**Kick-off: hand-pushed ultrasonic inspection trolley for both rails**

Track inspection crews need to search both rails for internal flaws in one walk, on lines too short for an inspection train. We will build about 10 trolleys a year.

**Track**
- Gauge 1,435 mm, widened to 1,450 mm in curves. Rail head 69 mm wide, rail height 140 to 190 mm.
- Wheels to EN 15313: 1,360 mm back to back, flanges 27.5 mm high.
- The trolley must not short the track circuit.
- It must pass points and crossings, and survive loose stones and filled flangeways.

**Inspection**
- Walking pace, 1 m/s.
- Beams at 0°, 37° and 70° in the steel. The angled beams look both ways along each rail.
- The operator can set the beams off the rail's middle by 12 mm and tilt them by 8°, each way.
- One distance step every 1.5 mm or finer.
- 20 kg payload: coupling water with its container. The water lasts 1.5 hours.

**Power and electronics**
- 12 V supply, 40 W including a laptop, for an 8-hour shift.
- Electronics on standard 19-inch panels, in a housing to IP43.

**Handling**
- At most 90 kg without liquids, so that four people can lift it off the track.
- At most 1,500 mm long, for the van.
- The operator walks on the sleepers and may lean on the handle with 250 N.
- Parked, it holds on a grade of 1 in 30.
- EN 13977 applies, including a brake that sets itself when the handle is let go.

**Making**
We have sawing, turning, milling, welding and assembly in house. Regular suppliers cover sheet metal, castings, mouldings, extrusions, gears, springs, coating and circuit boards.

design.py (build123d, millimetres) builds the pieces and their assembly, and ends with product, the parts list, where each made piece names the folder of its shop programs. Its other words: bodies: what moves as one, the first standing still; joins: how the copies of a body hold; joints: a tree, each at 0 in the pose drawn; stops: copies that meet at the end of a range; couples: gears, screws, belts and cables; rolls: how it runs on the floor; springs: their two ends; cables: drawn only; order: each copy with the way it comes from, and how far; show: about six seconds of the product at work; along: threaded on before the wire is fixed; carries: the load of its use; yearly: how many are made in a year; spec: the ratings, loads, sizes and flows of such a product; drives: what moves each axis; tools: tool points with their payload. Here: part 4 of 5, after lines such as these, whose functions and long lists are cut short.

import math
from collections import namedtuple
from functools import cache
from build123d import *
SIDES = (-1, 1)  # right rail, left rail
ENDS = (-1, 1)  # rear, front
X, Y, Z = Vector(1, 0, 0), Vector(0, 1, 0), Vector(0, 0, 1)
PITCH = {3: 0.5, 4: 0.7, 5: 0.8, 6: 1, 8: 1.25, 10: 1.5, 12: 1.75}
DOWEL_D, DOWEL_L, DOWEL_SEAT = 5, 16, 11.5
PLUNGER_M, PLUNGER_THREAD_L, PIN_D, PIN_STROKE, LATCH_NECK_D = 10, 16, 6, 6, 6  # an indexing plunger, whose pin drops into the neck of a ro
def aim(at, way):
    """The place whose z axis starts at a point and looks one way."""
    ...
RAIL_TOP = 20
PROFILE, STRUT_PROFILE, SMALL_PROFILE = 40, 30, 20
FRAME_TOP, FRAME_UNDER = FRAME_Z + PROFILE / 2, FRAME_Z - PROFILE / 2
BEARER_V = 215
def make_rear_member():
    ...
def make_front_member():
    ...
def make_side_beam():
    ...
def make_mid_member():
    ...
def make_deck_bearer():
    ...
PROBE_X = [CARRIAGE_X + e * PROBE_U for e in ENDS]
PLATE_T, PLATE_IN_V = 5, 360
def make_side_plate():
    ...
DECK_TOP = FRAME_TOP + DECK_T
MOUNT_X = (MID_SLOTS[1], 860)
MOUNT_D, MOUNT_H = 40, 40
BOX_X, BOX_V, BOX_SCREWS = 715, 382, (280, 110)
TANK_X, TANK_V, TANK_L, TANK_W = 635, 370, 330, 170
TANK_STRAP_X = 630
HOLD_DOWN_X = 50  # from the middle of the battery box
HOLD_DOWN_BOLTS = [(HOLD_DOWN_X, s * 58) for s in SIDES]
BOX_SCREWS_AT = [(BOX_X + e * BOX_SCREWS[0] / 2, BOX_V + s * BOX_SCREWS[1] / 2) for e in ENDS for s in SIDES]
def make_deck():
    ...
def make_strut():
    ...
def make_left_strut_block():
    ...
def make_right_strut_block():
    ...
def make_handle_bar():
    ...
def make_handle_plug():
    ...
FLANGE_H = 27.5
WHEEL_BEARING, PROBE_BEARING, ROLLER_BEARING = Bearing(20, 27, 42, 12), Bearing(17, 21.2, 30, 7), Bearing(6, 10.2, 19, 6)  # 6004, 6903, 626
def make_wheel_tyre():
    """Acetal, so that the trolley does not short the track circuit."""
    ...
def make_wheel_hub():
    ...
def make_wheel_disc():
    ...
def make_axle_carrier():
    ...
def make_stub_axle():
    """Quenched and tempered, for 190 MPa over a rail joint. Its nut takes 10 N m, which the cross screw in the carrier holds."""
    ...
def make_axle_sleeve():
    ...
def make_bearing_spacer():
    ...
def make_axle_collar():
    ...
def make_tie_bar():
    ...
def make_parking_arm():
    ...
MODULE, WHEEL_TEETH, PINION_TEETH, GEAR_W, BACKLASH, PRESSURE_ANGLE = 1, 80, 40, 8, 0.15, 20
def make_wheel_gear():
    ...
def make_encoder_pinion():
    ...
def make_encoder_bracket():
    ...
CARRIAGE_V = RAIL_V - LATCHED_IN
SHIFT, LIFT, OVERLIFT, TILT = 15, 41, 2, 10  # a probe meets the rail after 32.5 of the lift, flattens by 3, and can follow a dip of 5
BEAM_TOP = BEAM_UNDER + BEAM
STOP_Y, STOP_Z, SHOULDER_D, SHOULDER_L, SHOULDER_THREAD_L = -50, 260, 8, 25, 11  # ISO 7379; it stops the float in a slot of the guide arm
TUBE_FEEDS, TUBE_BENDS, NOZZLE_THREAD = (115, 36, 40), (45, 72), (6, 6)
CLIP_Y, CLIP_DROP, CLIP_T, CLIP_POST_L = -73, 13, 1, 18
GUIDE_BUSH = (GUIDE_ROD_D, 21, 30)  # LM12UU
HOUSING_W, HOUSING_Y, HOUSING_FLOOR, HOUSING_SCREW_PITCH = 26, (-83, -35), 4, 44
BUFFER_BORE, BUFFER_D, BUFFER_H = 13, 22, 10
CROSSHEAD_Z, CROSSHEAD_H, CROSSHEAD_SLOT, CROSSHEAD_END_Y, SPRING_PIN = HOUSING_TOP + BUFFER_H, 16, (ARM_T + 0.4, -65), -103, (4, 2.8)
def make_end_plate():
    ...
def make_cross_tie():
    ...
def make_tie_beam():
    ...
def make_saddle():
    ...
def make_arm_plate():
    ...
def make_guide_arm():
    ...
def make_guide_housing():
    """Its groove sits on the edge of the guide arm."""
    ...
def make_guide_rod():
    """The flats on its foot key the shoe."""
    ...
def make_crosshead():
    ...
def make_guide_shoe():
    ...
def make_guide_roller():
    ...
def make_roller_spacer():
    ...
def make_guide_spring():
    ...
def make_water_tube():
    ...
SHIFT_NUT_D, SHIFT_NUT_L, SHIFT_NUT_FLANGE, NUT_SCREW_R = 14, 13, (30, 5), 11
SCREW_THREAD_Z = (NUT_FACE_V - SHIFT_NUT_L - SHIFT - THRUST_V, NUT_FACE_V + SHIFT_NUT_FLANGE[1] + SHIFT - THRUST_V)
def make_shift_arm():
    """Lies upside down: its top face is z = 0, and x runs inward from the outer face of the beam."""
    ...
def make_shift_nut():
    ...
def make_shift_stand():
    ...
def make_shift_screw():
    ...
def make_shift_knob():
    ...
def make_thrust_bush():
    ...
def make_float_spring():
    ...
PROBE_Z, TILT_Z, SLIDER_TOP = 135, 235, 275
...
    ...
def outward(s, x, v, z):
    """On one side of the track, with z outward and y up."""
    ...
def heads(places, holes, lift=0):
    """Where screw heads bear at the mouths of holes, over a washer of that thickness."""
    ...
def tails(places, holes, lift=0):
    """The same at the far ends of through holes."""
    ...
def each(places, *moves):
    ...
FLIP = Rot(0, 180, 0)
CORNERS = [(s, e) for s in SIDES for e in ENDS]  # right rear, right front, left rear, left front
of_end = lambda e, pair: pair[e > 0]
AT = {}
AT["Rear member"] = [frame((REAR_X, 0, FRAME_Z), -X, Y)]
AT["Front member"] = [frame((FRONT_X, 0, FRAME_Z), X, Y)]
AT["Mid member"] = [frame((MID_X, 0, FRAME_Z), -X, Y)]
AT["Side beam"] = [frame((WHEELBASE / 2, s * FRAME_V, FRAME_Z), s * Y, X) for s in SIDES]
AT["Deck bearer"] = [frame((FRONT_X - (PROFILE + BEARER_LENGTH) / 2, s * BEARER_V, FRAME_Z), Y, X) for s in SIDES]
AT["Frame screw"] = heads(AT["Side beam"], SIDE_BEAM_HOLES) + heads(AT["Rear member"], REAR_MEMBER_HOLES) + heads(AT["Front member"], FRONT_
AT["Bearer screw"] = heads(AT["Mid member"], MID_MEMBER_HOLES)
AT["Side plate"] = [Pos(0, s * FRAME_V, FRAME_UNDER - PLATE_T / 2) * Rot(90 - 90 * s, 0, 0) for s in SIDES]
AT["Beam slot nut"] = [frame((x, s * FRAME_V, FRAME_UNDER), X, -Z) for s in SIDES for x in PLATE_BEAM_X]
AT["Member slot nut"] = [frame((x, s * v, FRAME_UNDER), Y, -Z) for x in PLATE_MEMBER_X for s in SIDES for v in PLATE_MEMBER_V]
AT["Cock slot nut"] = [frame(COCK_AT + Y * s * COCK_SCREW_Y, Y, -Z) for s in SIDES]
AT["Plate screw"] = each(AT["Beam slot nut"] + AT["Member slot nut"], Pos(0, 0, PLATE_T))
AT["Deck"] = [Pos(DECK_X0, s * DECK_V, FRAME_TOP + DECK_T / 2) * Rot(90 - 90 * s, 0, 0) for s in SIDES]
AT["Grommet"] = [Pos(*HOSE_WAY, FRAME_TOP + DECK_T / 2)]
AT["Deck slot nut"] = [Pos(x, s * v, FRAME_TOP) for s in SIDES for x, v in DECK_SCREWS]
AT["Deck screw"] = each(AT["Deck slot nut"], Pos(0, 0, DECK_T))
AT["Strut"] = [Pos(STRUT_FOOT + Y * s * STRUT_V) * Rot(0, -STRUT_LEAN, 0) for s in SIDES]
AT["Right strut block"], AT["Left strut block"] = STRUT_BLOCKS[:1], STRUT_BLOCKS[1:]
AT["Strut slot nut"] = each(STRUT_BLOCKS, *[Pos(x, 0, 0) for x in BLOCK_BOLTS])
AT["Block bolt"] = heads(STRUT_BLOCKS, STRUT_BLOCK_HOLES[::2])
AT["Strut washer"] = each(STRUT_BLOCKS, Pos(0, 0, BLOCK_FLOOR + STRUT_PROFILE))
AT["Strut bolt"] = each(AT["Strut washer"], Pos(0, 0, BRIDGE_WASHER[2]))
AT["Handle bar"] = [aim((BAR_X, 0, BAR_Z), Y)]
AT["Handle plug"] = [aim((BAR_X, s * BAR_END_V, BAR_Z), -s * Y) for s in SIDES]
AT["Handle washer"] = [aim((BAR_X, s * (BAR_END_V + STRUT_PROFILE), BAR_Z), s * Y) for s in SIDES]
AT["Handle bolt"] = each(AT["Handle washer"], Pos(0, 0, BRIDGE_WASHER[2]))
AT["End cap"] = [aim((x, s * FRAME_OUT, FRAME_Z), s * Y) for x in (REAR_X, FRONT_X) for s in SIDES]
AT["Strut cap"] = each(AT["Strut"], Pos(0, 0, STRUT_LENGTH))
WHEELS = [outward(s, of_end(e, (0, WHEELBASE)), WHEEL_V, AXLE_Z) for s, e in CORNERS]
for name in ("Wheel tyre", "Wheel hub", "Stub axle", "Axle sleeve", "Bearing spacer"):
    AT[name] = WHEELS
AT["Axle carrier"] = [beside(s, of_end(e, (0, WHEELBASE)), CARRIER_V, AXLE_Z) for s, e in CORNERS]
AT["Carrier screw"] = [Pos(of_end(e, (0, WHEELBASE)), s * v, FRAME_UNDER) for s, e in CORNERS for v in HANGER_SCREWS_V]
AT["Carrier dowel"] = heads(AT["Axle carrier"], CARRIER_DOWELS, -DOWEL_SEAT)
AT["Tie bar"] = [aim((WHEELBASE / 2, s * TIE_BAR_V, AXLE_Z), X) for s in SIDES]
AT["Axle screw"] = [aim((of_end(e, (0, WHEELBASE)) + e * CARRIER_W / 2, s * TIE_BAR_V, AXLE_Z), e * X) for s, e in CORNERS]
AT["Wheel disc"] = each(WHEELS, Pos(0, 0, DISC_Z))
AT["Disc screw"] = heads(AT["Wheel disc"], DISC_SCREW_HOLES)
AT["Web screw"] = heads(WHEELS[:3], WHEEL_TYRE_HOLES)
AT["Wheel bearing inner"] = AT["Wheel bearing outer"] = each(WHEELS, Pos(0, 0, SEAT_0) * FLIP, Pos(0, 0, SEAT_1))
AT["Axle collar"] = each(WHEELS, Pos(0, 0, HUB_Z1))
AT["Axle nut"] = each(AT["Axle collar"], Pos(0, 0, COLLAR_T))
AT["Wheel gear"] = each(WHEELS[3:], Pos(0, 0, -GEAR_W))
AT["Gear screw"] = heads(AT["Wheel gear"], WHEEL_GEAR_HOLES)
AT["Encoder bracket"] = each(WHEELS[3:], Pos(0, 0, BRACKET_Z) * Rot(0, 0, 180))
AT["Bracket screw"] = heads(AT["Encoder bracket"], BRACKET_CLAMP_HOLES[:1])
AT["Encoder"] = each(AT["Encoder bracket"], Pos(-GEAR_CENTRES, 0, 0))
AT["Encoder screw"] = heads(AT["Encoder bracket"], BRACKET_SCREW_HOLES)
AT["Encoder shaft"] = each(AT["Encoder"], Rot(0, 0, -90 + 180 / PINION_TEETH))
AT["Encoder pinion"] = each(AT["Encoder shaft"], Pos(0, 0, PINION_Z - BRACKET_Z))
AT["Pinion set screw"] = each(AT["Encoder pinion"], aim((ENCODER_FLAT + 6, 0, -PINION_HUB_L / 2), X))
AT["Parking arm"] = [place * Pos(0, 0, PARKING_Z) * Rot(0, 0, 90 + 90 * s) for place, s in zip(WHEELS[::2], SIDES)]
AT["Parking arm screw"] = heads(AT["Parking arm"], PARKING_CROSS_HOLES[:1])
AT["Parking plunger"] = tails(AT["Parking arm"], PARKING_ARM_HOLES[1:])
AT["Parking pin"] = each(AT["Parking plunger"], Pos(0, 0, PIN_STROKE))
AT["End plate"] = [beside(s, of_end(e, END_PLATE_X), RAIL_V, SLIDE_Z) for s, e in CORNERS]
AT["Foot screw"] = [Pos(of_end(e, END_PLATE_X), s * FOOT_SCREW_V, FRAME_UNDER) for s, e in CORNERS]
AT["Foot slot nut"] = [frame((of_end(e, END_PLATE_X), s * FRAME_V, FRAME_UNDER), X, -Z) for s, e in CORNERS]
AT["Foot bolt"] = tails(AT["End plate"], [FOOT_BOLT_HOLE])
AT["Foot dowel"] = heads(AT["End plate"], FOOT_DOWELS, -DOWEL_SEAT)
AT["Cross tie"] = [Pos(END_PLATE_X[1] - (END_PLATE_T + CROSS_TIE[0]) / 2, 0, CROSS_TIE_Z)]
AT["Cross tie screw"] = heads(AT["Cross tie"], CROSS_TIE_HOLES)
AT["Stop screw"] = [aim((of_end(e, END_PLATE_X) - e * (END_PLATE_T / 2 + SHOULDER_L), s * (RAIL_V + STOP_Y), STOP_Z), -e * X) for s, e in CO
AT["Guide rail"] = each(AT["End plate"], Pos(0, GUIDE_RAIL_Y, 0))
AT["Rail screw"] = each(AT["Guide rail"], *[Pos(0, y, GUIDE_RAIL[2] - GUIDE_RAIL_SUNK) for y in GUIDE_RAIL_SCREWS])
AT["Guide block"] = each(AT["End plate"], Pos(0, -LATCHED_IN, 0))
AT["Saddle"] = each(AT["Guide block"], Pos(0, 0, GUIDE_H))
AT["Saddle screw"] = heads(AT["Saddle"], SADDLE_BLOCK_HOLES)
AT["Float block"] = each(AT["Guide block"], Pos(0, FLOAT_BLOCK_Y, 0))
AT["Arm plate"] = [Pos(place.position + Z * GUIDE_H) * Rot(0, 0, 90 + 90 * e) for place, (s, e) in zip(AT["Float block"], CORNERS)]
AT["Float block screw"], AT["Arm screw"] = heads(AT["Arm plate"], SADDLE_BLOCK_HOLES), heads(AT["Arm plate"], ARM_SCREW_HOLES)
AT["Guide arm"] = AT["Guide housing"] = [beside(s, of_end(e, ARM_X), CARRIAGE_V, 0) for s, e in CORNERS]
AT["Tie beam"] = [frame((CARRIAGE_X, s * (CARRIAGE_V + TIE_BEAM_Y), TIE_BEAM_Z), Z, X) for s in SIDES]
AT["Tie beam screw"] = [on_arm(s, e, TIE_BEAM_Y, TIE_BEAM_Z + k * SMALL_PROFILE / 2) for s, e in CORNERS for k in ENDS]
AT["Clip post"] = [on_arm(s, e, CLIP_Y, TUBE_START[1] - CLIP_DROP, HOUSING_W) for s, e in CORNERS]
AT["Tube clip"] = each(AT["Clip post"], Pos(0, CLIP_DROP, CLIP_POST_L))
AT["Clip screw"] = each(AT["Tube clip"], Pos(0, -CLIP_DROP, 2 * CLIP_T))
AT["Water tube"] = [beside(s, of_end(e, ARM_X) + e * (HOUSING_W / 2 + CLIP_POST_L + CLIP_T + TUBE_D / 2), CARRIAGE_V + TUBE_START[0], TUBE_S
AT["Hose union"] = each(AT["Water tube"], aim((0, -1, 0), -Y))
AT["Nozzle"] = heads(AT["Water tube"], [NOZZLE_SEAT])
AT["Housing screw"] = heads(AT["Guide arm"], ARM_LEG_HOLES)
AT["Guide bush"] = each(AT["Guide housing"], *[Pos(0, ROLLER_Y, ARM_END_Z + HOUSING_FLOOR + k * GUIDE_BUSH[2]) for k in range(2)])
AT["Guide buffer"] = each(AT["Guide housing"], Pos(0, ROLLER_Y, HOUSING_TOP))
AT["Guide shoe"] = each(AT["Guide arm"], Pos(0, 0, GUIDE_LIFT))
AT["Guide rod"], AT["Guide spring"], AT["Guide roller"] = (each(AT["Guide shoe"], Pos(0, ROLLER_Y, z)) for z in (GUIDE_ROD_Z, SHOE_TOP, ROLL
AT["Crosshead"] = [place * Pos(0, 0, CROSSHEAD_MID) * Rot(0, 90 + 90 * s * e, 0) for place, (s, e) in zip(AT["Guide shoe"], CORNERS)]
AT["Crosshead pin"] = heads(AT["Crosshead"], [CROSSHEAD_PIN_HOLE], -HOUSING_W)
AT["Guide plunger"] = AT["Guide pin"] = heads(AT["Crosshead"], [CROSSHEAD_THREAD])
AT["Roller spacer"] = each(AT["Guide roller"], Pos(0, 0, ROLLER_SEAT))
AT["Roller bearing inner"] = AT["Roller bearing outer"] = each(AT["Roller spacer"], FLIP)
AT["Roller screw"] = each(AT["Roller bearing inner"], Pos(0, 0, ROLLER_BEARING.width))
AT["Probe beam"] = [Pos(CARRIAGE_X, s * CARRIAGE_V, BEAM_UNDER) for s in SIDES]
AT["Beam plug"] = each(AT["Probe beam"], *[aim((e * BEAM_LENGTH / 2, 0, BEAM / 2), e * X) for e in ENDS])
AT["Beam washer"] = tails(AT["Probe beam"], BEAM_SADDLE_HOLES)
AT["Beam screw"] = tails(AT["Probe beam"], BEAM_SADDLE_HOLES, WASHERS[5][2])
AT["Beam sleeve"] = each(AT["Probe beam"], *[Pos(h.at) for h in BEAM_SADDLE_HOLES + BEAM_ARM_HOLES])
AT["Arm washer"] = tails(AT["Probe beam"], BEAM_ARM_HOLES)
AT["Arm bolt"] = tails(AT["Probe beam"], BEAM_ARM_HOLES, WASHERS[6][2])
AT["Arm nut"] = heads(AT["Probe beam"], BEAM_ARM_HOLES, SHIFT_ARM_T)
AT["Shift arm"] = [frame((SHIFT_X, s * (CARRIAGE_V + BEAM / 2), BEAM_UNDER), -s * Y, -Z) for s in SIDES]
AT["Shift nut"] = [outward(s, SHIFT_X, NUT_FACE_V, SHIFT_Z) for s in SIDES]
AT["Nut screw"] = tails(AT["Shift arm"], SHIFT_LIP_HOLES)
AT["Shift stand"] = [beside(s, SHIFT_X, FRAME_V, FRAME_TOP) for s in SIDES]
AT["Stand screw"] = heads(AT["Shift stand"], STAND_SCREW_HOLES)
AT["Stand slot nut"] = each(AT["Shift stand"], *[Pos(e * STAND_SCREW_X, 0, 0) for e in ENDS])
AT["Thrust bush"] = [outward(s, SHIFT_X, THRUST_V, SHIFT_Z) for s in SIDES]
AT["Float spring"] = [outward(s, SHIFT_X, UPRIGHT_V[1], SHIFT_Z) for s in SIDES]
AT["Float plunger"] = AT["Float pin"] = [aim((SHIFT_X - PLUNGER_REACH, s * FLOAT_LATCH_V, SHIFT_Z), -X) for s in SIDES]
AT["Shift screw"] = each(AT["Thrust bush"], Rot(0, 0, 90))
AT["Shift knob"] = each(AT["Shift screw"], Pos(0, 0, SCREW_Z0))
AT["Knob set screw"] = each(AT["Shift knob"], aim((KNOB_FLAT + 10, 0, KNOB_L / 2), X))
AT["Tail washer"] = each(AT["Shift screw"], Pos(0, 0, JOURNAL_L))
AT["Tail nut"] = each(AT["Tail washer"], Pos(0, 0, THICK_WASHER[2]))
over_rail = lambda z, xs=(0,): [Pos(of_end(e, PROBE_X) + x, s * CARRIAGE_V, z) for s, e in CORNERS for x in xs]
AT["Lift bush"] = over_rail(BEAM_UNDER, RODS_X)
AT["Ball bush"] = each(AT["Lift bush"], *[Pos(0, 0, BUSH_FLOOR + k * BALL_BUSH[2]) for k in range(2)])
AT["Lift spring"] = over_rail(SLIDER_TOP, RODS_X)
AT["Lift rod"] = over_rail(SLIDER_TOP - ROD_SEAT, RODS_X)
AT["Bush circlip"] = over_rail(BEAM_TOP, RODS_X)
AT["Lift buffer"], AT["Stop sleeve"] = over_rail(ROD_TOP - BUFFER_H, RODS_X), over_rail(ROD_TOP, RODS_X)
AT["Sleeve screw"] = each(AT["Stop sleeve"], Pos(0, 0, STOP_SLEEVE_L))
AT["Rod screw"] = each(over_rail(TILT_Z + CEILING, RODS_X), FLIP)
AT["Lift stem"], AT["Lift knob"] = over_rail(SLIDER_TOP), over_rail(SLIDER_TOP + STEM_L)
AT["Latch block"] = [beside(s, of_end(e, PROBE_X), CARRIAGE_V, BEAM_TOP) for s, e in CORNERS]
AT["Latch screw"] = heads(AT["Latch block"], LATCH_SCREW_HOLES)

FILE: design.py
AT["Lift plunger"] = AT["Lift pin"] = heads(AT["Latch block"], [LATCH_THREAD])
AT["Slider"] = [place * Rot(0, 0, 90 + 90 * e) for place, (s, e) in zip(over_rail(TILT_Z), CORNERS)]
AT["Tilt washer"] = heads(AT["Slider"], SLIDER_HOLES[-1:])
AT["Tilt screw"] = heads(AT["Slider"], SLIDER_HOLES[-1:], SPRING_WASHER[2])
AT["Fork"] = over_rail(PROBE_Z)

PROBES = AT["Probe axle"] = AT["Potting"] = AT["Probe tyre"] = [outward(s, of_end(e, PROBE_X), CARRIAGE_V, PROBE_Z) for s, e in CORNERS]
PLUG_TURN = 45
AT["Transducer block"] = [place * Rot(0, 90 - 90 * e, 0) for place, (s, e) in zip(PROBES, CORNERS)]  # one of a pair looks forward, the other back
AT["Transducer"] = [place * aim(p, way) * Rot(0, 0, 90 - 90 * e) for place, (s, e) in zip(AT["Transducer block"], CORNERS) for p, way in zip(FACES, SOUND)]
AT["Block dowel"] = heads(PROBES, [HOLDER_PIN_HOLE], -HOLDER_PIN_HOLE.depth)
AT["Cheek"] = AT["Clamp ring"] = each(PROBES, FLIP, Pos())
AT["Shaft seal"] = each(AT["Cheek"], Pos(0, 0, SEAL_Z))
AT["Probe bearing inner"] = AT["Probe bearing outer"] = each(AT["Cheek"], Pos(0, 0, PROBE_BEARING_Z))
AT["Filler plug"], AT["Fill valve"] = heads(AT["Cheek"][::2], CHEEK_HOLES[-1:]), heads(AT["Cheek"][1::2], CHEEK_HOLES[-1:])
AT["Ring screw"] = heads(AT["Clamp ring"], RING_SCREW_HOLES)
AT["Shim"], AT["Axle circlip"] = each(AT["Cheek"], Pos(0, 0, SHIM_Z)), each(AT["Cheek"], Pos(0, 0, CIRCLIP_Z))
AT["Axle cap"] = each(AT["Cheek"], Pos(0, 0, FORK_IN + FORK_LEG / 2))

AT["Cap screw"] = heads(AT["Axle cap"], CAP_HOLES)
AT["Probe socket"], AT["Socket set screw"] = each(PROBES, Pos(0, 0, AXLE_OUT)), heads(PROBES, [SOCKET_SET_SCREW])
AT["Probe plug"] = [place * Pos(0, 0, SOCKET_HEX) * Rot(0, 0, s * PLUG_TURN) for place, (s, e) in zip(AT["Probe socket"], CORNERS)]
BEAM_CLIP_X, DECK_CLIP = 484, (450, 440)
AT["Cable clip"] = [Pos(BEAM_CLIP_X, s * CARRIAGE_V, BEAM_TOP) for s in SIDES] + [Pos(DECK_CLIP[0], s * DECK_CLIP[1], DECK_TOP) for s in SIDES]

across = lambda x: frame((x, 0, CASE_MID), Y, X)
AT["Rubber mount"] = [Pos(x, s * BEARER_V, FRAME_TOP) for x in MOUNT_X for s in SIDES]
AT["Mount slot nut"] = each(AT["Rubber mount"][:2], Rot(0, 0, 90)) + AT["Rubber mount"][2:]
AT["Mount washer"] = each(AT["Rubber mount"], Pos(0, 0, MOUNT_H + CASE_T))
AT["Mount screw"] = each(AT["Mount washer"], Pos(0, 0, WASHERS[8][2]))
AT["Bottom cover"] = [Pos(CASE_X, 0, CASE_Z0)]
AT["Top cover"] = [Pos(CASE_X, 0, CASE_Z1) * Rot(180, 0, 0)]
AT["Hinge post"] = [frame((CASE_X0, -CASE_W / 2, CASE_MID), X, Z)]
AT["Latch post"] = [frame((CASE_X0, CASE_W / 2, CASE_MID), X, -Z)]
AT["End post"] = [frame((CASE_X1, s * CASE_W / 2, CASE_MID), -s * Y, -s * Z) for s in SIDES]
AT["Post screw"] = each(AT["Bottom cover"] + AT["Top cover"], *[aim(xy, -Z) for xy in POST_SCREWS_XY])
AT["Seam strip"] = [frame((CASE_X, s * (CASE_W + STRIP_T) / 2, CASE_Z1 - HOOD_H), X, -Y) for s in SIDES]
AT["Seam screw"] = [aim((x, s * (CASE_W / 2 + STRIP_T), SEAM_Z), s * Y) for s in SIDES for x in SEAM_X]
AT["Clinch nut"] = each(AT["Seam screw"], Pos(0, 0, -STRIP_T - 2 * CASE_T) * FLIP)
AT["Door"], AT["Door pane"], AT["Blank panel"], AT["End panel"] = [across(DOOR_X)], [across(DOOR_X - PANE_T)], [across(RACK_X)], [across(PANEL_X)]
AT["Door gasket"], AT["Panel gasket"] = [across(DOOR_X + CASE_T)], [across(PANEL_X - PANEL_GASKET_T)]
AT["Lip nut"] = tails(AT["Bottom cover"] + AT["Top cover"], LIP_NUT_HOLES)
AT["Wall sealant"] = [beside(-s, CASE_X + of_end(e, WALL_X) + e * COVER_GAP / 2, -CASE_W / 2, CASE_Z0) for s, e in CORNERS]
AT["Lip sealant"] = each(AT["Bottom cover"] + AT["Top cover"], *[Pos(e * CASE_L / 2, s * (of_end(e, LIP_Y) + COVER_GAP / 2)) * Rot(0, 0, 90 * e) for s, e in CORNERS])
AT["Hinge base"] = AT["Hinge leaf"] = [Pos(HINGE_AT + Z * e * HINGE_DZ) for e in ENDS]
HINGE_FACE = HINGE_D / 2 + 0.5 - HINGE_T
AT["Hinge screw"] = each(AT["Hinge base"], aim((HINGE_SCREW[1], HINGE_FACE, 0), -Y))
AT["Leaf screw"] = each(AT["Hinge leaf"], aim((HINGE_SCREW[0], HINGE_FACE, 0), -Y))
AT["Leaf nut"] = each(AT["Leaf screw"], Pos(0, 0, -HINGE_T - CASE_T) * FLIP)
AT["Door screw"] = each(AT["Door pane"], aim((RACK_HOLES_Y, LATCH_Z, 0), -Z))
AT["Door spacer"] = each(AT["Door"], Pos(RACK_HOLES_Y, LATCH_Z, CASE_T))
AT["Rack screw"] = each(AT["Blank panel"], *[aim((s * RACK_HOLES_Y, z, 0), -Z) for z in RACK_SCREWS_Z + BLANK_SCREWS_Z for s in SIDES])
AT["Panel screw"] = each(AT["End panel"], *[Pos(*at, PANEL_T) for at in PANEL_SCREWS])
PANEL_SOCKETS = {name: AT["End panel"][0] * Pos(y, SOCKET_Z - CASE_MID, PANEL_T) for name, y in SOCKET_Y.items()}
PANEL_PLUGS = {name: place * Pos(0, 0, SOCKET_HEX) * Rot(0, 0, {"power": 90, "laptop": 0, "data": 0}.get(name, 180)) for name, place in PANEL_SOCKETS.items()}
AT["Socket nut"] = each(PANEL_SOCKETS.values(), Pos(0, 0, -PANEL_T) * FLIP)
for kind, places in (("socket", PANEL_SOCKETS), ("plug", PANEL_PLUGS)):
    AT[f"Panel {kind}"] = [places[f"probe {k + 1}"] for k in range(4)]
    for name in ("Power", "Laptop", "Data", "Encoder"):
        AT[f"{name} {kind}"] = [places[name.lower()]]
AT["Board rack"] = [Pos(RACK_X, 0, SHELF_Z)]
AT["Main switch"] = [aim((RACK_X, *SWITCH_AT), -X)]
AT["Shelf post"] = [Pos(*xy, SHELF_Z - SHELF_POST) for xy in SHELF_POST_AT]
AT["Shelf screw"] = each(AT["Shelf post"], Pos(0, 0, -CASE_T) * FLIP) + each(AT["Shelf post"], Pos(0, 0, SHELF_POST + RACK_T))
AT["Standoff"] = [Pos(*xy, SHELF_Z) for xy in STANDOFFS_XY]
AT["Board screw"] = each(AT["Standoff"], Pos(0, 0, STANDOFF_L + BOARD_T))
AT["Supply board"], AT["Pulser board"] = [Pos(*SUPPLY_XY, BOARD_Z)], [Pos(*xy, BOARD_Z) for xy in PULSER_XY]
AT["Digitiser"] = [Pos(*DIGITISER_XY, SHELF_Z + RACK_T)]
AT["Digitiser screw"] = [Pos(*xy, SHELF_Z + RACK_T + 2) for xy in DIGITISER_SCREWS]
AT["Digitiser nut"] = [aim((*xy, SHELF_Z), -Z) for xy in DIGITISER_SCREWS]
AT["Converter"] = [Pos(*CONVERTER_XY, SHELF_Z + RACK_T)]
AT["Converter screw"] = [Pos(*xy, SHELF_Z + RACK_T + 2) for xy in CONVERTER_SCREWS]
AT["Converter nut"] = [aim((*xy, SHELF_Z), -Z) for xy in CONVERTER_SCREWS]
AT["Gel pad"] = [Pos(x, LAPTOP_XY[1], CASE_Z1) for x in GEL_PAD_X]
AT["Laptop base"] = [Pos(*LAPTOP_XY, CASE_Z1)]
AT["Laptop lid"] = each(AT["Laptop base"], Pos(LAPTOP_HINGE) * Rot(0, SCREEN_LEAN, 0))
AT["Laptop strap"] = [Pos(LAPTOP_STRAP_X, LAPTOP_XY[1], CASE_Z1)]

AT["Battery box"] = AT["Battery lid"] = AT["Box strap"] = [Pos(BOX_X, -BOX_V, DECK_TOP)]
AT["Battery"] = AT["Battery cradle"] = each(AT["Battery box"], Pos(0, 0, BOX_FLOOR))
AT["Fuse block"] = each(AT["Battery"], Pos(HOLD_DOWN_X, 0, BATTERY[2] + PLATE_T))
AT["Guard screw"] = heads(AT["Fuse block"], GUARD_HOLES)
AT["Hold down"] = each(AT["Battery"], Pos(0, 0, BATTERY[2]))
AT["Hold down bolt"] = each(AT["Hold down"], *[Pos(*xy, PLATE_T) for xy in HOLD_DOWN_BOLTS])
AT["Hold down nut"] = [aim((BOX_X + x, y - BOX_V, FRAME_TOP), -Z) for x, y in HOLD_DOWN_BOLTS]
AT["Gland"], AT["Gland nut"] = heads(AT["Battery box"], [GLAND_HOLE]), tails(AT["Battery box"], [GLAND_HOLE])
AT["Box washer"] = [Pos(x, -v, DECK_TOP + BOX_FLOOR) for x, v in BOX_SCREWS_AT]
AT["Box screw"] = each(AT["Box washer"], Pos(0, 0, WASHERS[6][2]))
AT["Box nut"] = [aim((x, -v, FRAME_TOP), -Z) for x, v in BOX_SCREWS_AT]
AT["Canister"] = [Pos(TANK_X, TANK_V, DECK_TOP)]
AT["Canister cap"] = each(AT["Canister"], Pos(TANK_CAP_X, 0, TANK_H + 12))
AT["Tank strap"] = [Pos(TANK_STRAP_X, TANK_V, DECK_TOP)]
AT["Water cock"] = [Pos(COCK_AT)]
AT["Cock lever"] = [Pos(COCK_AT + COCK_BARREL)]
AT["Cock screw"] = each(AT["Cock slot nut"], Pos(0, 0, 5))


RAISED = Z * (FLANGE_H - RAIL_TOP)  # stands the flanges on the floor


def placed(name, piece):
    return [Pos(RAISED) * place * piece for place in AT[name]]


if __name__ == "__main__":
    assembly = Compound(children=[
        *placed("Rear member", make_rear_member()),  # Rear member
        *placed("Front member", make_front_member()),  # Front member
        *placed("Mid member", make_mid_member()),  # Mid member
        *placed("Side beam", make_side_beam()),  # Side beam
        *placed("Deck bearer", make_deck_bearer()),  # Deck bearer
        *placed("Side plate", make_side_plate()),  # Side plate
        *placed("Deck", make_deck()),  # Deck
        *placed("End cap", end_cap(PROFILE, 10)),  # End cap
        *placed("Frame screw", cap_screw(8, 45)),  # Frame screw
        *placed("Bearer screw", cap_screw(8, 45)),  # Bearer screw
        *placed("Beam slot nut", slot_nut(6)),  # Beam slot nut
        *placed("Foot slot nut", slot_nut(6)),  # Foot slot nut
        *placed("Member slot nut", slot_nut(6)),  # Member slot nut
        *placed("Cock slot nut", slot_nut(6)),  # Cock slot nut
        *placed("Deck slot nut", slot_nut(6)),  # Deck slot nut
        *placed("Stand slot nut", slot_nut(6)),  # Stand slot nut
        *placed("Strut slot nut", slot_nut(8)),  # Strut slot nut
        *placed("Mount slot nut", slot_nut(8)),  # Mount slot nut
        *placed("Plate screw", button_screw(6, 16)),  # Plate screw
        *placed("Deck screw", button_screw(6, 12)),  # Deck screw
        *placed("Strut", make_strut()),  # Strut
        *placed("Strut cap", end_cap(STRUT_PROFILE, 8)),  # Strut cap
        *placed("Right strut block", make_right_strut_block()),  # Right strut block
        *placed("Left strut block", make_left_strut_block()),  # Left strut block
        *placed("Handle bar", make_handle_bar()),  # Handle bar
        *placed("Handle plug", make_handle_plug()),  # Handle plug
        *placed("Block bolt", button_screw(8, 40)),  # Block bolt
        *placed("Strut washer", collar(*BRIDGE_WASHER)),  # Strut washer
        *placed("Strut bolt", button_screw(8, 60)),  # Strut bolt
        *placed("Handle washer", collar(*BRIDGE_WASHER)),  # Handle washer
        *placed("Handle bolt", button_screw(8, 55)),  # Handle bolt
        *placed("Axle carrier", make_axle_carrier()),  # Axle carrier
        *placed("Stub axle", make_stub_axle()),  # Stub axle
        *placed("Axle sleeve", make_axle_sleeve()),  # Axle sleeve
        *placed("Tie bar", make_tie_bar()),  # Tie bar
        *placed("Wheel tyre", make_wheel_tyre()),  # Wheel tyre
        *placed("Wheel hub", make_wheel_hub()),  # Wheel hub
        *placed("Wheel disc", make_wheel_disc()),  # Wheel disc
        *placed("Bearing spacer", make_bearing_spacer()),  # Bearing spacer
        *placed("Carrier screw", button_screw(8, 20)),  # Carrier screw
        *placed("Carrier dowel", dowel()),  # Carrier dowel
        *placed("Axle screw", cap_screw(5, 55)),  # Axle screw
        *placed("Disc screw", sunk_screw(5, 16)),  # Disc screw
        *placed("Web screw", button_screw(5, 16)),  # Web screw
        *placed("Wheel bearing inner", inner_ring(WHEEL_BEARING)),  # Wheel bearing inner
        *placed("Wheel bearing outer", outer_ring(WHEEL_BEARING)),  # Wheel bearing outer
        *placed("Axle collar", make_axle_collar()),  # Axle collar
        *placed("Axle nut", make_dome_nut()),  # Axle nut
        *placed("Wheel gear", make_wheel_gear()),  # Wheel gear
        *placed("Encoder pinion", make_encoder_pinion()),  # Encoder pinion
        *placed("Encoder bracket", make_encoder_bracket()),  # Encoder bracket
        *placed("Encoder", make_encoder()),  # Encoder
        *placed("Encoder shaft", make_encoder_shaft()),  # Encoder shaft
        *placed("Gear screw", cap_screw(5, 25)),  # Gear screw
        *placed("Bracket screw", cap_screw(4, 20)),  # Bracket screw
        *placed("Encoder screw", button_screw(3, 12)),  # Encoder screw
        *placed("Pinion set screw", set_screw(3, 6)),  # Pinion set screw
        *placed("Parking arm", make_parking_arm()),  # Parking arm
        *placed("Parking arm screw", cap_screw(5, 45)),  # Parking arm screw
        *placed("Parking plunger", make_plunger()),  # Parking plunger
        *placed("Parking pin", make_plunger_pin()),  # Parking pin
        *placed("End plate", make_end_plate()),  # End plate
        *placed("Cross tie", make_cross_tie()),  # Cross tie
        *placed("Tie beam", make_tie_beam()),  # Tie beam
        *placed("Guide rail", make_guide_rail()),  # Guide rail
        *placed("Guide block", make_guide_block()),  # Guide block
        *placed("Float block", make_guide_block()),  # Float block
        *placed("Arm plate", make_arm_plate()),  # Arm plate
        *placed("Saddle", make_saddle()),  # Saddle
        *placed("Water tube", make_water_tube()),  # Water tube
        *placed("Nozzle", make_nozzle()),  # Nozzle
        *placed("Hose union", make_hose_union()),  # Hose union
        *placed("Grommet", make_grommet()),  # Grommet
        *placed("Tube clip", make_tube_clip()),  # Tube clip
        *placed("Clip post", make_clip_post()),  # Clip post
        *placed("Guide arm", make_guide_arm()),  # Guide arm
        *placed("Guide shoe", make_guide_shoe()),  # Guide shoe
        *placed("Guide housing", make_guide_housing()),  # Guide housing
        *placed("Guide rod", make_guide_rod()),  # Guide rod
        *placed("Guide spring", make_guide_spring()),  # Guide spring
        *placed("Crosshead", make_crosshead()),  # Crosshead
        *placed("Guide bush", collar(*GUIDE_BUSH)),  # Guide bush
        *placed("Guide buffer", collar(BUFFER_BORE, BUFFER_D, BUFFER_H)),  # Guide buffer
        *placed("Guide plunger", make_plunger()),  # Guide plunger
        *placed("Guide pin", make_plunger_pin()),  # Guide pin
        *placed("Crosshead pin", collar(SPRING_PIN[1], SPRING_PIN[0], HOUSING_W)),  # Crosshead pin
        *placed("Housing screw", cap_screw(5, 40)),  # Housing screw
        *placed("Stop screw", make_shoulder_screw()),  # Stop screw
        *placed("Guide roller", make_guide_roller()),  # Guide roller
        *placed("Roller spacer", make_roller_spacer()),  # Roller spacer
        *placed("Foot screw", button_screw(6, 16)),  # Foot screw
        *placed("Foot bolt", cap_screw(6, 50)),  # Foot bolt
        *placed("Foot dowel", dowel()),  # Foot dowel
        *placed("Cross tie screw", cap_screw(8, 20)),  # Cross tie screw
        *placed("Rail screw", cap_screw(3, 10)),  # Rail screw
        *placed("Saddle screw", cap_screw(3, 8)),  # Saddle screw
        *placed("Tie beam screw", cap_screw(5, 25)),  # Tie beam screw
        *placed("Clip screw", button_screw(4, 10)),  # Clip screw
        *placed("Float block screw", cap_screw(3, 8)),  # Float block screw
        *placed("Arm screw", cap_screw(5, 20)),  # Arm screw
        *placed("Roller bearing inner", inner_ring(ROLLER_BEARING)),  # Roller bearing inner
        *placed("Roller bearing outer", outer_ring(ROLLER_BEARING)),  # Roller bearing outer
        *placed("Roller screw", button_screw(6, 30)),  # Roller screw
        *placed("Probe beam", make_probe_beam()),  # Probe beam
        *placed("Beam sleeve", make_beam_sleeve()),  # Beam sleeve
        *placed("Beam plug", make_beam_plug()),  # Beam plug
        *placed("Shift arm", make_shift_arm()),  # Shift arm
        *placed("Shift nut", make_shift_nut()),  # Shift nut
        *placed("Nut screw", cap_screw(3, 10)),  # Nut screw
        *placed("Shift stand", make_shift_stand()),  # Shift stand
        *placed("Shift screw", make_shift_screw()),  # Shift screw
        *placed("Shift knob", make_shift_knob()),  # Shift knob
        *placed("Thrust bush", make_thrust_bush()),  # Thrust bush
        *placed("Float spring", make_float_spring()),  # Float spring
        *placed("Float plunger", make_plunger()),  # Float plunger
        *placed("Float pin", make_plunger_pin()),  # Float pin
        *placed("Beam washer", washer(5)),  # Beam washer
        *placed("Beam screw", cap_screw(5, 60)),  # Beam screw
        *placed("Arm washer", washer(6)),  # Arm washer
        *placed("Arm bolt", cap_screw(6, 70)),  # Arm bolt
        *placed("Arm nut", nut(6, collar=1.8)),  # Arm nut
        *placed("Stand screw", cap_screw(6, 30)),  # Stand screw
        *placed("Knob set screw", set_screw(4, 10)),  # Knob set screw
        *placed("Tail washer", collar(*THICK_WASHER)),  # Tail washer
        *placed("Tail nut", nut(5, collar=1.5)),  # Tail nut
        *placed("Lift bush", make_lift_bush()),  # Lift bush
        *placed("Ball bush", collar(*BALL_BUSH)),  # Ball bush
        *placed("Lift spring", make_lift_spring()),  # Lift spring
        *placed("Lift rod", make_lift_rod()),  # Lift rod
        *placed("Stop sleeve", make_stop_sleeve()),  # Stop sleeve
        *placed("Lift buffer", collar(BUFFER_BORE, BUFFER_D, BUFFER_H)),  # Lift buffer
        *placed("Bush circlip", circlip(BUSH_CIRCLIP)),  # Bush circlip
        *placed("Slider", make_slider()),  # Slider
        *placed("Latch block", make_latch_block()),  # Latch block
        *placed("Lift plunger", make_plunger()),  # Lift plunger
        *placed("Lift pin", make_plunger_pin()),  # Lift pin
        *placed("Fork", make_fork()),  # Fork
        *placed("Sleeve screw", cap_screw(5, 20)),  # Sleeve screw
        *placed("Rod screw", cap_screw(5, 25)),  # Rod screw
        *placed("Lift stem", make_lift_stem()),  # Lift stem
        *placed("Lift knob", make_lift_knob()),  # Lift knob
        *placed("Latch screw", cap_screw(4, 20)),  # Latch screw
        *placed("Tilt washer", collar(*SPRING_WASHER)),  # Tilt washer
        *placed("Tilt screw", cap_screw(8, 30)),  # Tilt screw
        *placed("Probe axle", make_probe_axle()),  # Probe axle
        *placed("Probe tyre", make_probe_tyre()),  # Probe tyre
        *placed("Transducer block", make_transducer_block()),  # Transducer block
        *placed("Transducer", make_transducer()),  # Transducer
        *placed("Cheek", make_cheek()),  # Cheek
        *placed("Clamp ring", make_clamp_ring()),  # Clamp ring
        *placed("Shaft seal", make_shaft_seal()),  # Shaft seal
        *placed("Filler plug", make_filler_plug()),  # Filler plug
        *placed("Fill valve", make_fill_valve()),  # Fill valve
        *placed("Axle cap", make_axle_cap()),  # Axle cap
        *placed("Cable clip", make_cable_clip()),  # Cable clip
        *placed("Block dowel", dowel(HOLDER_PIN_HOLE.depth)),  # Block dowel
        *placed("Probe bearing inner", inner_ring(PROBE_BEARING)),  # Probe bearing inner
        *placed("Probe bearing outer", outer_ring(PROBE_BEARING)),  # Probe bearing outer
        *placed("Ring screw", sunk_screw(4, 10)),  # Ring screw
        *placed("Shim", collar(*SHIM)),  # Shim

        *placed("Axle circlip", circlip(AXLE_CIRCLIP)),  # Axle circlip
        *placed("Cap screw", cap_screw(4, 35)),  # Cap screw
        *placed("Probe socket", make_probe_socket()),  # Probe socket
        *placed("Socket set screw", set_screw(3, 4)),  # Socket set screw
        *placed("Potting", make_potting()),  # Potting
        *placed("Probe plug", make_elbow_plug()),  # Probe plug
        *placed("Rubber mount", make_rubber_mount()),  # Rubber mount
        *placed("Bottom cover", make_bottom_cover()),  # Bottom cover
        *placed("Top cover", make_top_cover()),  # Top cover
        *placed("Seam strip", make_seam_strip()),  # Seam strip
        *placed("Hinge post", make_hinge_post()),  # Hinge post
        *placed("Latch post", make_latch_post()),  # Latch post
        *placed("End post", make_end_post()),  # End post
        *placed("Door", make_door()),  # Door
        *placed("Door pane", make_door_pane()),  # Door pane
        *placed("Hinge base", make_hinge_base()),  # Hinge base
        *placed("Hinge leaf", make_hinge_leaf()),  # Hinge leaf
        *placed("Door screw", make_door_screw()),  # Door screw
        *placed("Door spacer", collar(*DOOR_SPACER)),  # Door spacer
        *placed("Blank panel", make_blank_panel()),  # Blank panel
        *placed("End panel", make_end_panel()),  # End panel
        *placed("Door gasket", make_door_gasket()),  # Door gasket
        *placed("Panel gasket", make_panel_gasket()),  # Panel gasket
        *placed("Wall sealant", sealant_bead(CASE_H)),  # Wall sealant
        *placed("Lip sealant", sealant_bead(LIP_H)),  # Lip sealant
        *placed("Clinch nut", make_clinch_nut()),  # Clinch nut
        *placed("Lip nut", make_clinch_nut()),  # Lip nut
        *placed("Mount washer", washer(8)),  # Mount washer
        *placed("Mount screw", button_screw(8, 12)),  # Mount screw
        *placed("Post screw", button_screw(5, 12)),  # Post screw
        *placed("Seam screw", button_screw(4, 10)),  # Seam screw
        *placed("Hinge screw", button_screw(3, 6)),  # Hinge screw
        *placed("Leaf screw", button_screw(3, 8)),  # Leaf screw
        *placed("Leaf nut", nut(3)),  # Leaf nut
        *placed("Rack screw", button_screw(5, 10)),  # Rack screw
        *placed("Panel screw", button_screw(4, 10)),  # Panel screw
        *placed("Panel socket", make_socket()),  # Panel socket
        *placed("Power socket", make_socket()),  # Power socket
        *placed("Laptop socket", make_socket()),  # Laptop socket
        *placed("Data socket", make_socket()),  # Data socket
        *placed("Encoder socket", make_socket()),  # Encoder socket
        *placed("Socket nut", nut(12, 18, 6)),  # Socket nut
        *placed("Panel plug", make_elbow_plug()),  # Panel plug
        *placed("Power plug", make_elbow_plug()),  # Power plug
        *placed("Laptop plug", make_elbow_plug()),  # Laptop plug
        *placed("Data plug", make_elbow_plug()),  # Data plug
        *placed("Encoder plug", make_elbow_plug()),  # Encoder plug
        *placed("Board rack", make_board_rack()),  # Board rack
        *placed("Main switch", make_main_switch()),  # Main switch
        *placed("Shelf post", make_shelf_post()),  # Shelf post
        *placed("Supply board", make_supply_board()),  # Supply board
        *placed("Pulser board", make_pulser_board()),  # Pulser board
        *placed("Digitiser", make_digitiser()),  # Digitiser
        *placed("Converter", make_converter()),  # Converter
        *placed("Gel pad", make_gel_pad()),  # Gel pad
        *placed("Laptop base", make_laptop_base()),  # Laptop base
        *placed("Laptop lid", make_laptop_lid()),  # Laptop lid
        *placed("Shelf screw", button_screw(4, 10)),  # Shelf screw
        *placed("Standoff", collar(3, STANDOFF_D, STANDOFF_L)),  # Standoff
        *placed("Board screw", button_screw(3, 6)),  # Board screw
        *placed("Digitiser screw", button_screw(4, 10)),  # Digitiser screw
        *placed("Digitiser nut", nut(4)),  # Digitiser nut
        *placed("Converter screw", button_screw(4, 10)),  # Converter screw
        *placed("Converter nut", nut(4)),  # Converter nut
        *placed("Battery box", make_battery_box()),  # Battery box
        *placed("Battery lid", make_battery_lid()),  # Battery lid
        *placed("Box strap", make_box_strap()),  # Box strap
        *placed("Battery", make_battery()),  # Battery
        *placed("Battery cradle", make_battery_cradle()),  # Battery cradle
        *placed("Hold down", make_hold_down()),  # Hold down
        *placed("Hold down bolt", cap_screw(6, 150)),  # Hold down bolt
        *placed("Hold down nut", nut(6, collar=1.8)),  # Hold down nut
        *placed("Fuse block", make_fuse_block()),  # Fuse block
        *placed("Guard screw", cap_screw(3, 8)),  # Guard screw
        *placed("Canister", make_canister()),  # Canister
        *placed("Canister cap", make_canister_cap()),  # Canister cap
        *placed("Tank strap", make_tank_strap()),  # Tank strap
        *placed("Laptop strap", make_laptop_strap()),  # Laptop strap
        *placed("Cock lever", make_cock_lever()),  # Cock lever
        *placed("Water cock", make_cock()),  # Water cock
        *placed("Gland", make_gland()),  # Gland
        *placed("Gland nut", nut(GLAND_D, *GLAND_NUT)),  # Gland nut
        *placed("Box washer", washer(6)),  # Box washer
        *placed("Box screw", button_screw(6, 16)),  # Box screw
        *placed("Box nut", nut(6, collar=1.8)),  # Box nut
        *placed("Cock screw", button_screw(6, 16)),  # Cock screw
    ])


# ---------------------------------------------------------------- the product
def copies(name, k=None, units=4):
    """All copies of a piece, or those of unit k of so many."""
    every = [f"{name}-{n + 1}" for n in range(len(AT[name]))]
    share = len(every) // units
    return every if k is None else every[k * share:(k + 1) * share]


def gather(names, k=None, units=4):
    return [copy for name in names.split(", ") for copy in copies(name, k, units)]


def place_of(copy):
    name, _, number = copy.rpartition("-")
    return AT[name][int(number) - 1]


xyz = lambda p: [round(c, 4) + 0.0 for c in Vector(p)]
raised = lambda p: xyz(Vector(p) + RAISED)  # a point on the finished trolley
spot = lambda place, *p: (place * Pos(*p)).position
heading = lambda place, way=Z: spot(place, way) - place.position


def made(name, material, finish, **more):
    return {name: {"folder": name.lower().replace(" ", "_"), "material": material, "finish": finish, **more}}


def bought(names, what, finish="stainless steel", **more):
    return {name: {"bought": what, "finish": finish, **more} for name in names.split(", ")}


def thread(male, d, z0, z1, pitch=None, at=(0, 0)):
    return {"male": male, "d": d, "pitch": pitch or PITCH[d], "from": [*at, z0], "to": [*at, z1]}


def threads_of(holes):
    return [thread(False, h.d, h.at.Z, h.at.Z - h.depth, at=xyz(h.at)[:2]) for h in holes]


EXTRUDED, PLATE, SHEET, STAINLESS, ACETAL, BRASS = "aluminium 6063-T6", "aluminium 6061-T6", "aluminium 5052-H32", "stainless steel 303", "acetal (POM)", "brass C360"
CASE_PAINT, TRIM_PAINT = "#eceeec paint", "#35aec4 paint"
pieces = {}
for names, material, finish in (
        ("Rear member, Front member, Mid member, Side beam, Deck bearer, Strut, Tie bar, Tie beam, Probe beam, Cross tie", EXTRUDED, "aluminium"),
        ("Right strut block, Left strut block, Handle plug, Axle carrier, Axle sleeve, Bearing spacer, Wheel hub, Wheel disc, Encoder bracket, "
         "Side plate, End plate, Saddle, Arm plate, Guide arm, Beam sleeve, Lift bush, Latch block, Stop sleeve, Fork, Axle cap", PLATE, "aluminium"),
        ("Deck, Shift arm, Board rack, Blank panel, Hold down", SHEET, "aluminium"),
        ("Top cover, Bottom cover, Door, End panel", SHEET, CASE_PAINT), ("Hinge post, Latch post, End post", EXTRUDED, TRIM_PAINT),
        ("Handle bar", EXTRUDED, "#2b2f38 paint"), ("Door pane", "acrylic", "#28313d plastic"),
        ("Stub axle", "stainless steel 420", "stainless steel"), ("Lift rod", "hardened shaft steel", "chrome"),
        ("Axle collar, Probe axle, Roller spacer", STAINLESS, "stainless steel"), ("Water tube, Lift spring, Float spring", "stainless steel 304", "stainless steel"),
        ("Shift stand, Parking arm", PLATE, "black anodised aluminium"), ("Wheel tyre, Guide roller, Guide shoe, Wheel gear", ACETAL, "#2a2a2c plastic"), ("Transducer block", "PVC", "grey plastic"),
        ("Shift knob, Thrust bush, Encoder pinion", BRASS, "brass"), ("Cheek, Clamp ring", PLATE, "brass"),  # the cheeks and rings are aluminium anodised gold
        ("Battery cradle, Panel gasket", "foam", "dark grey foam"), ("Supply board, Pulser board", "FR4", "green")):
    for name in names.split(", "):
        pieces |= made(name, material, finish)
pieces |= made("Slider", PLATE, "aluminium", threads=[thread(False, 8, SLIDER_H, SLIDER_H - STEM_SEAT)])
pieces |= made("Shift screw", STAINLESS, "stainless steel", threads=[thread(True, 8, *SCREW_THREAD_Z)])
pieces |= made("Lift stem", STAINLESS, "stainless steel", threads=[thread(True, 8, 0, -STEM_SEAT)])
pieces |= made("Shift nut", BRASS, "brass", threads=[thread(False, 8, SHIFT_NUT_FLANGE[1], -SHIFT_NUT_L)])
pieces |= made("Guide housing", PLATE, "black anodised aluminium") | made("Guide rod", "hardened shaft steel", "chrome") | made("Guide spring", "stainless steel 304", "stainless steel")
pieces |= made("Crosshead", ACETAL, "#2a2a2c plastic") | made("Seam strip", SHEET, CASE_PAINT)
for names, what in (
        ("Frame screw, Bearer screw", "ISO4762 M8x45"), ("Tilt screw", "ISO4762 M8x30"), ("Cross tie screw", "ISO4762 M8x20"),
        ("Hold down bolt", "ISO4762 M6x150"), ("Arm bolt", "ISO4762 M6x70"), ("Foot bolt", "ISO4762 M6x50"), ("Stand screw", "ISO4762 M6x30"),
        ("Beam screw", "ISO4762 M5x60"), ("Axle screw", "ISO4762 M5x55"), ("Parking arm screw", "ISO4762 M5x45"), ("Housing screw", "ISO4762 M5x40"),
        ("Gear screw, Tie beam screw, Rod screw", "ISO4762 M5x25"), ("Arm screw, Sleeve screw", "ISO4762 M5x20"), ("Cap screw", "ISO4762 M4x35"), ("Bracket screw, Latch screw", "ISO4762 M4x20"),
        ("Rail screw, Nut screw", "ISO4762 M3x10"), ("Saddle screw, Float block screw, Guard screw", "ISO4762 M3x8"),
        ("Strut bolt", "ISO7380 M8x60"), ("Handle bolt", "ISO7380 M8x55"), ("Block bolt", "ISO7380 M8x40"), ("Carrier screw", "ISO7380 M8x20"), ("Mount screw", "ISO7380 M8x12"),
        ("Roller screw", "ISO7380 M6x30"), ("Plate screw, Foot screw, Box screw, Cock screw", "ISO7380 M6x16"), ("Deck screw", "ISO7380 M6x12"),
        ("Web screw", "ISO7380 M5x16"), ("Post screw", "ISO7380 M5x12"), ("Rack screw", "ISO7380 M5x10"), ("Clip screw, Shelf screw, Digitiser screw, Converter screw, Panel screw, Seam screw", "ISO7380 M4x10"),
        ("Encoder screw", "ISO7380 M3x12"), ("Leaf screw", "ISO7380 M3x8"), ("Hinge screw, Board screw", "ISO7380 M3x6"),
        ("Disc screw", "ISO10642 M5x16"), ("Ring screw", "ISO10642 M4x10"), ("Knob set screw", "ISO4026 M4x10"), ("Pinion set screw", "ISO4026 M3x6"), ("Socket set screw", "ISO4026 M3x4"),
        ("Block dowel", f"ISO2338 {DOWEL_D}x{HOLDER_PIN_HOLE.depth}"), ("Crosshead pin", f"spring pin ISO 8752 {SPRING_PIN[0]} x {HOUSING_W}, stainless"),
        ("Carrier dowel, Foot dowel", f"ISO2338 {DOWEL_D}x{DOWEL_L}"), ("Axle nut", "DIN1587 M12"), ("Socket nut", "ISO4035 M12x1"), ("Arm nut, Box nut, Hold down nut", "ISO7040 M6"),
        ("Tail nut", "ISO7040 M5"), ("Digitiser nut, Converter nut", "ISO4032 M4"), ("Leaf nut", "ISO4032 M3"), ("Clinch nut, Lip nut", "CLINCH M4"), ("Standoff", "STANDOFF M3x10"),
        ("Mount washer", "ISO7089 M8"), ("Arm washer, Box washer", "ISO7089 M6"), ("Beam washer", "ISO7089 M5"),
        ("Strut washer, Handle washer", "large washer DIN 440 M8"), ("Tilt washer", "conical spring washer DIN 6796 M8"), ("Tail washer", "thick washer DIN 7349 M5"),
        ("Wheel bearing inner", "BEARING 6004"), ("Probe bearing inner, Probe bearing outer", "BEARING 6903"), ("Roller bearing inner, Roller bearing outer", "BEARING 626"),
        ("Shim", "spacer ring 17 x 21 x 1"), ("Tube clip", "P-clip 10")):
    pieces |= bought(names, what)
pieces |= bought("Wheel bearing outer", "BEARING 6004", "black rubber")
pieces |= bought("Ball bush", "sealed linear ball bush LM10UU, stainless", grams=30)
pieces |= bought("Guide bush", "sealed linear ball bush LM12UU, stainless", grams=42)
BUFFER = f"rubber buffer ring {BUFFER_BORE} x {BUFFER_D} x {BUFFER_H}, 70 Shore A"
pieces |= bought("Lift buffer", BUFFER + ", red", "#6b3a34 rubber", material="rubber CR") | bought("Guide buffer", BUFFER, "black rubber", material="rubber CR")
pieces |= bought("Bush circlip", "circlip DIN 471 24 x 1.2, stainless", flexible=True) | bought("Axle circlip", "circlip DIN 471 17 x 1, stainless", flexible=True)
pieces |= bought("Potting", "epoxy potting resin, proof against water and glycol", "black plastic", material="resin")
pieces |= bought("Lift knob", "mushroom knob 25, M6", "black plastic", material="PA6", threads=[thread(False, STEM_STUD[0], 0, STEM_STUD[1] + 2)])
PLUNGER = "indexing plunger M10, sprung pin 6 x 6, with rest position, stainless"
pieces |= bought("Float plunger, Lift plunger, Guide plunger, Parking plunger", PLUNGER, grams=16, threads=[thread(True, PLUNGER_M, 0, -PLUNGER_THREAD_L)])
pieces |= bought("Float pin, Lift pin, Guide pin, Parking pin", PLUNGER, "black plastic", grams=14)
pieces |= bought("Main switch", "SWITCH rocker", "black plastic")
pieces |= bought("Beam slot nut, Foot slot nut, Member slot nut, Deck slot nut, Stand slot nut", "slot nut 8 M6 with spring ball", "zinc steel", threads=[thread(False, 6, -1, -SLOT_NUT[2])])
pieces |= bought("Cock slot nut", "slot nut 8 M6 with spring ball, stainless", threads=[thread(False, 6, -1, -SLOT_NUT[2])])
pieces |= bought("Strut slot nut, Mount slot nut", "slot nut 8 M8 with spring ball", "zinc steel", threads=[thread(False, 8, -1, -SLOT_NUT[2])])
pieces |= bought("End cap", "profile end cap 40 x 40", "black plastic", material="PA6")
pieces |= bought("Strut cap", "profile end cap 30 x 30", "#9a9da1 plastic", material="PA6")
pieces |= bought("Beam plug", "square tube plug 50 x 50 x 3", "#b9bbbd plastic", material="HDPE")
pieces |= bought("Cable clip", "self-adhesive cable bridge", "white plastic", material="PA6")
pieces |= bought("Grommet", "rubber grommet for an 18 mm hole", "black rubber", material="rubber EPDM")
pieces |= bought("Hose union", "push-in union for 10 mm tube", "#d9dadb plastic", material="acetal (POM)")
pieces |= bought("Nozzle", f"solid-stream nozzle {JET_D} mm with strainer, M6", threads=[thread(True, NOZZLE_THREAD[0], 0, -NOZZLE_THREAD[1])])
pieces |= bought("Clip post", f"hexagon spacer M4 x {CLIP_POST_L} with stud", threads=[thread(True, 4, 0, -8), thread(False, 4, CLIP_POST_L, CLIP_POST_L - 10)])
pieces |= bought("Stop screw", "shoulder screw ISO 7379 8 x 25 M6", threads=[thread(True, 6, -SHOULDER_L, -SHOULDER_L - SHOULDER_THREAD_L)])
GUIDE = "miniature linear guide MGN12H x 170 with two blocks, stainless, blackened"
pieces |= bought("Guide rail", GUIDE, "blackened steel", grams=110)
pieces |= bought("Guide block, Float block", GUIDE, "blackened steel", grams=54, threads=threads_of(GUIDE_BLOCK_THREADS))
pieces |= bought("Encoder", "incremental encoder 40 mm, 250 pulses, 5 V, IP65", "black paint", grams=90, threads=threads_of(ENCODER_THREADS))
pieces |= bought("Encoder shaft", "incremental encoder 40 mm, 250 pulses, 5 V, IP65", grams=10)
pieces |= bought("Transducer", "immersion ultrasonic transducer 2.5 MHz, 14 x 12, side lead", grams=10)
pieces |= bought("Probe tyre", "polyurethane tyre for a 6.5-inch rail search wheel", "#1d6650 plastic", material="TPU", grams=190)
pieces |= bought("Shaft seal", "radial shaft seal 22 x 28 x 4 NBR", "black rubber", material="rubber NBR")
pieces |= bought("Filler plug", "screw plug M5 with bonded seal", "brass", threads=[thread(True, 5, 0, -8)])
pieces |= bought("Fill valve", "check valve for liquids, M5, with bonded seal", "brass", threads=[thread(True, 5, 0, -4)])
# Circular connectors to IEC 61076-2: every coding fits only its own socket, and the probes' 180 V pulses run on contacts for 250 V
NOSE_THREAD, PLUG_THREAD = thread(True, 12, SOCKET_HEX, SOCKET_HEX + SOCKET_NOSE, 1), thread(False, 12, 0, SOCKET_NOSE + 1, 1)
for sockets, plugs, contacts in (
        ("Panel socket", "Panel plug", "4 poles, 250 V, one each of the codings A to D"),
        ("Power socket", "Power plug", "4 poles, 63 V 12 A, T-coded"), ("Laptop socket", "Laptop plug", "4 poles, 63 V 12 A, L-coded"),
        ("Data socket", "Data plug", "4 screened pairs, X-coded"), ("Encoder socket", "Encoder plug", "8 poles, 30 V, A-coded")):
    pieces |= bought(sockets, f"sealed panel socket M12 x 1, {contacts}", grams=14, threads=[thread(True, 12, 0, -SOCKET_DEPTH, 1), NOSE_THREAD])
    pieces |= bought(plugs, f"shielded elbow plug M12 x 1, {contacts}", grams=40, threads=[PLUG_THREAD])
pieces |= bought("Probe socket", "sealed push-in socket M12 x 1 with O-ring on a 10 mm shank, 4 poles, 250 V, A-coded", grams=14, threads=[NOSE_THREAD])
pieces |= bought("Probe plug", "shielded elbow plug M12 x 1, 4 poles, 250 V, A-coded", grams=40, threads=[PLUG_THREAD])
pieces |= bought("Door gasket", "self-adhesive hollow EPDM door seal 10 x 21", "black rubber", material="rubber EPDM", grams=110)
pieces |= bought("Wall sealant, Lip sealant", "bead of silicone sealant", "white rubber", material="silicone")
pieces |= bought("Gel pad", "tacky anti-slip gel pad 110 x 100", "#4fc3cf rubber", material="silicone")
pieces |= bought("Rubber mount", "bonded vibration mount 40 x 40, M8 stud and thread", "black rubber", grams=95, threads=[thread(True, 8, 0, -10), thread(False, 8, MOUNT_H, MOUNT_H - 10)])
pieces |= bought("Hinge base, Hinge leaf", "enclosure hinge 24 x 40", grams=10)
pieces |= bought("Door screw", "knurled thumb screw M5 x 30, stainless, blackened", "blackened steel", threads=[thread(True, 5, 0, -DOOR_SCREW_L)])
pieces |= bought("Door spacer", "spacer sleeve 5.3 x 10 x 16", "aluminium", material="aluminium 6061-T6")
pieces |= bought("Shelf post", "hexagon spacer M4 x 30", "brass", threads=[thread(False, 4, 0, SHELF_POST)])
pieces |= bought("Digitiser", "two-channel USB digitiser 100 MS/s, 5 V 2.5 W", "#3b4f7a paint", grams=300)
pieces |= bought("Converter", "potted DC converter 12 V to 19 V, 65 W, with flying leads", "aluminium", grams=280)
pieces |= bought("Laptop base", "15-inch laptop with friction hinge and its own battery", "#45484e plastic", grams=2700)
pieces |= bought("Laptop lid", "15-inch laptop with friction hinge and its own battery", "#1c1d20 plastic", grams=750)
pieces |= bought("Battery box", "marine battery box, group 27", "#1b1b1d plastic", material="PP", grams=750)
pieces |= bought("Battery lid", "lid of the marine battery box, group 27", "#25262a plastic", material="PP", grams=450)
pieces |= bought("Gland", "GLAND M16", "black plastic")
pieces |= bought("Gland nut", "lock nut M16 x 1.5 for a gland", "black plastic", material="PA6", threads=[thread(False, GLAND_D, 0, GLAND_NUT[1], 1.5)])
pieces |= bought("Box strap, Tank strap", "webbing strap 25 with cam buckle", "black fabric", material="fabric", grams=45)
pieces |= bought("Laptop strap", "webbing strap 15 with cam buckle", "black fabric", material="fabric", grams=45)

pieces |= bought("Battery", "LiFePO4 battery 12.8 V 40 Ah with protection board and thermistor", "dark grey plastic", grams=4800)
pieces |= bought("Fuse block", "battery guard 12 V with 10 A blade fuse and 11.5 V cut-off", "black plastic", grams=35)
pieces |= bought("Canister", "water canister 19 l with an 8 mm hose barb", "white plastic", material="HDPE", grams=950, threads=[thread(True, TANK_CAP[0] - 12, TANK_H + 20, TANK_H + 50, 4, (TANK_CAP_X, 0))])
pieces |= bought("Canister cap", "vented screw cap of the canister", "white plastic", material="HDPE", grams=50, threads=[thread(False, TANK_CAP[0] - 12, 0, 44, 4)])
pieces |= bought("Water cock, Cock lever", "three-way plug cock with two twin hose outlets", "white plastic", material="PP")

# Bodies and joints
RAILS, CORNER_NAMES = ("right", "left"), ("right rear", "right front", "left rear", "left front")
SHIFT_TURNS = SHIFT / PITCH[8] * 360
DOOR_SCREW_OUT, DOOR_SWING = DOOR_SCREW_L / PITCH[5] * 360, 105.4  # the door opens as far as the right strut
bodies, joints, stops, couples, springs = {"frame": []}, [], [], [], []


def joint(name, kind, on, members, at, axis, **more):
    bodies[name] = members
    joints.append({"name": name, "type": kind, "on": on, "moves": name, "at": raised(at), "axis": xyz(axis), **more})


def stop(name, at, *between):
    stops.append({"joint": name, "at": at, "between": list(between)})


def latch(name, on, kind, k, pulled=0):
    """The joint of a plunger's pin, which is drawn so far pulled."""
    pair, place, ends = [f"{kind} pin-{k + 1}", f"{kind} plunger-{k + 1}"], AT[f"{kind} plunger"][k], [-pulled, PIN_STROKE - pulled]
    joint(name, "slide", on, pair[:1], place.position, heading(place), range=ends, holds_by=pair)
    for end in ends:
        stop(name, end, *pair)


for k, corner in enumerate(CORNER_NAMES):
    fixings = copies("Web screw", k, 3) if k < 3 else gather("Wheel gear, Gear screw")
    joint(f"{corner} wheel", "hinge", "frame", gather("Wheel tyre, Wheel hub, Wheel disc, Disc screw, Wheel bearing outer", k) + fixings, WHEELS[k].position, Y)
joint("encoder", "hinge", "frame", gather("Encoder shaft, Encoder pinion, Pinion set screw"), AT["Encoder"][0].position, Y)
couples.append({"follows": "encoder", "drive": "left front wheel", "ratio": -WHEEL_TEETH / PINION_TEETH, "between": ["Encoder pinion-1", "Wheel gear-1"]})
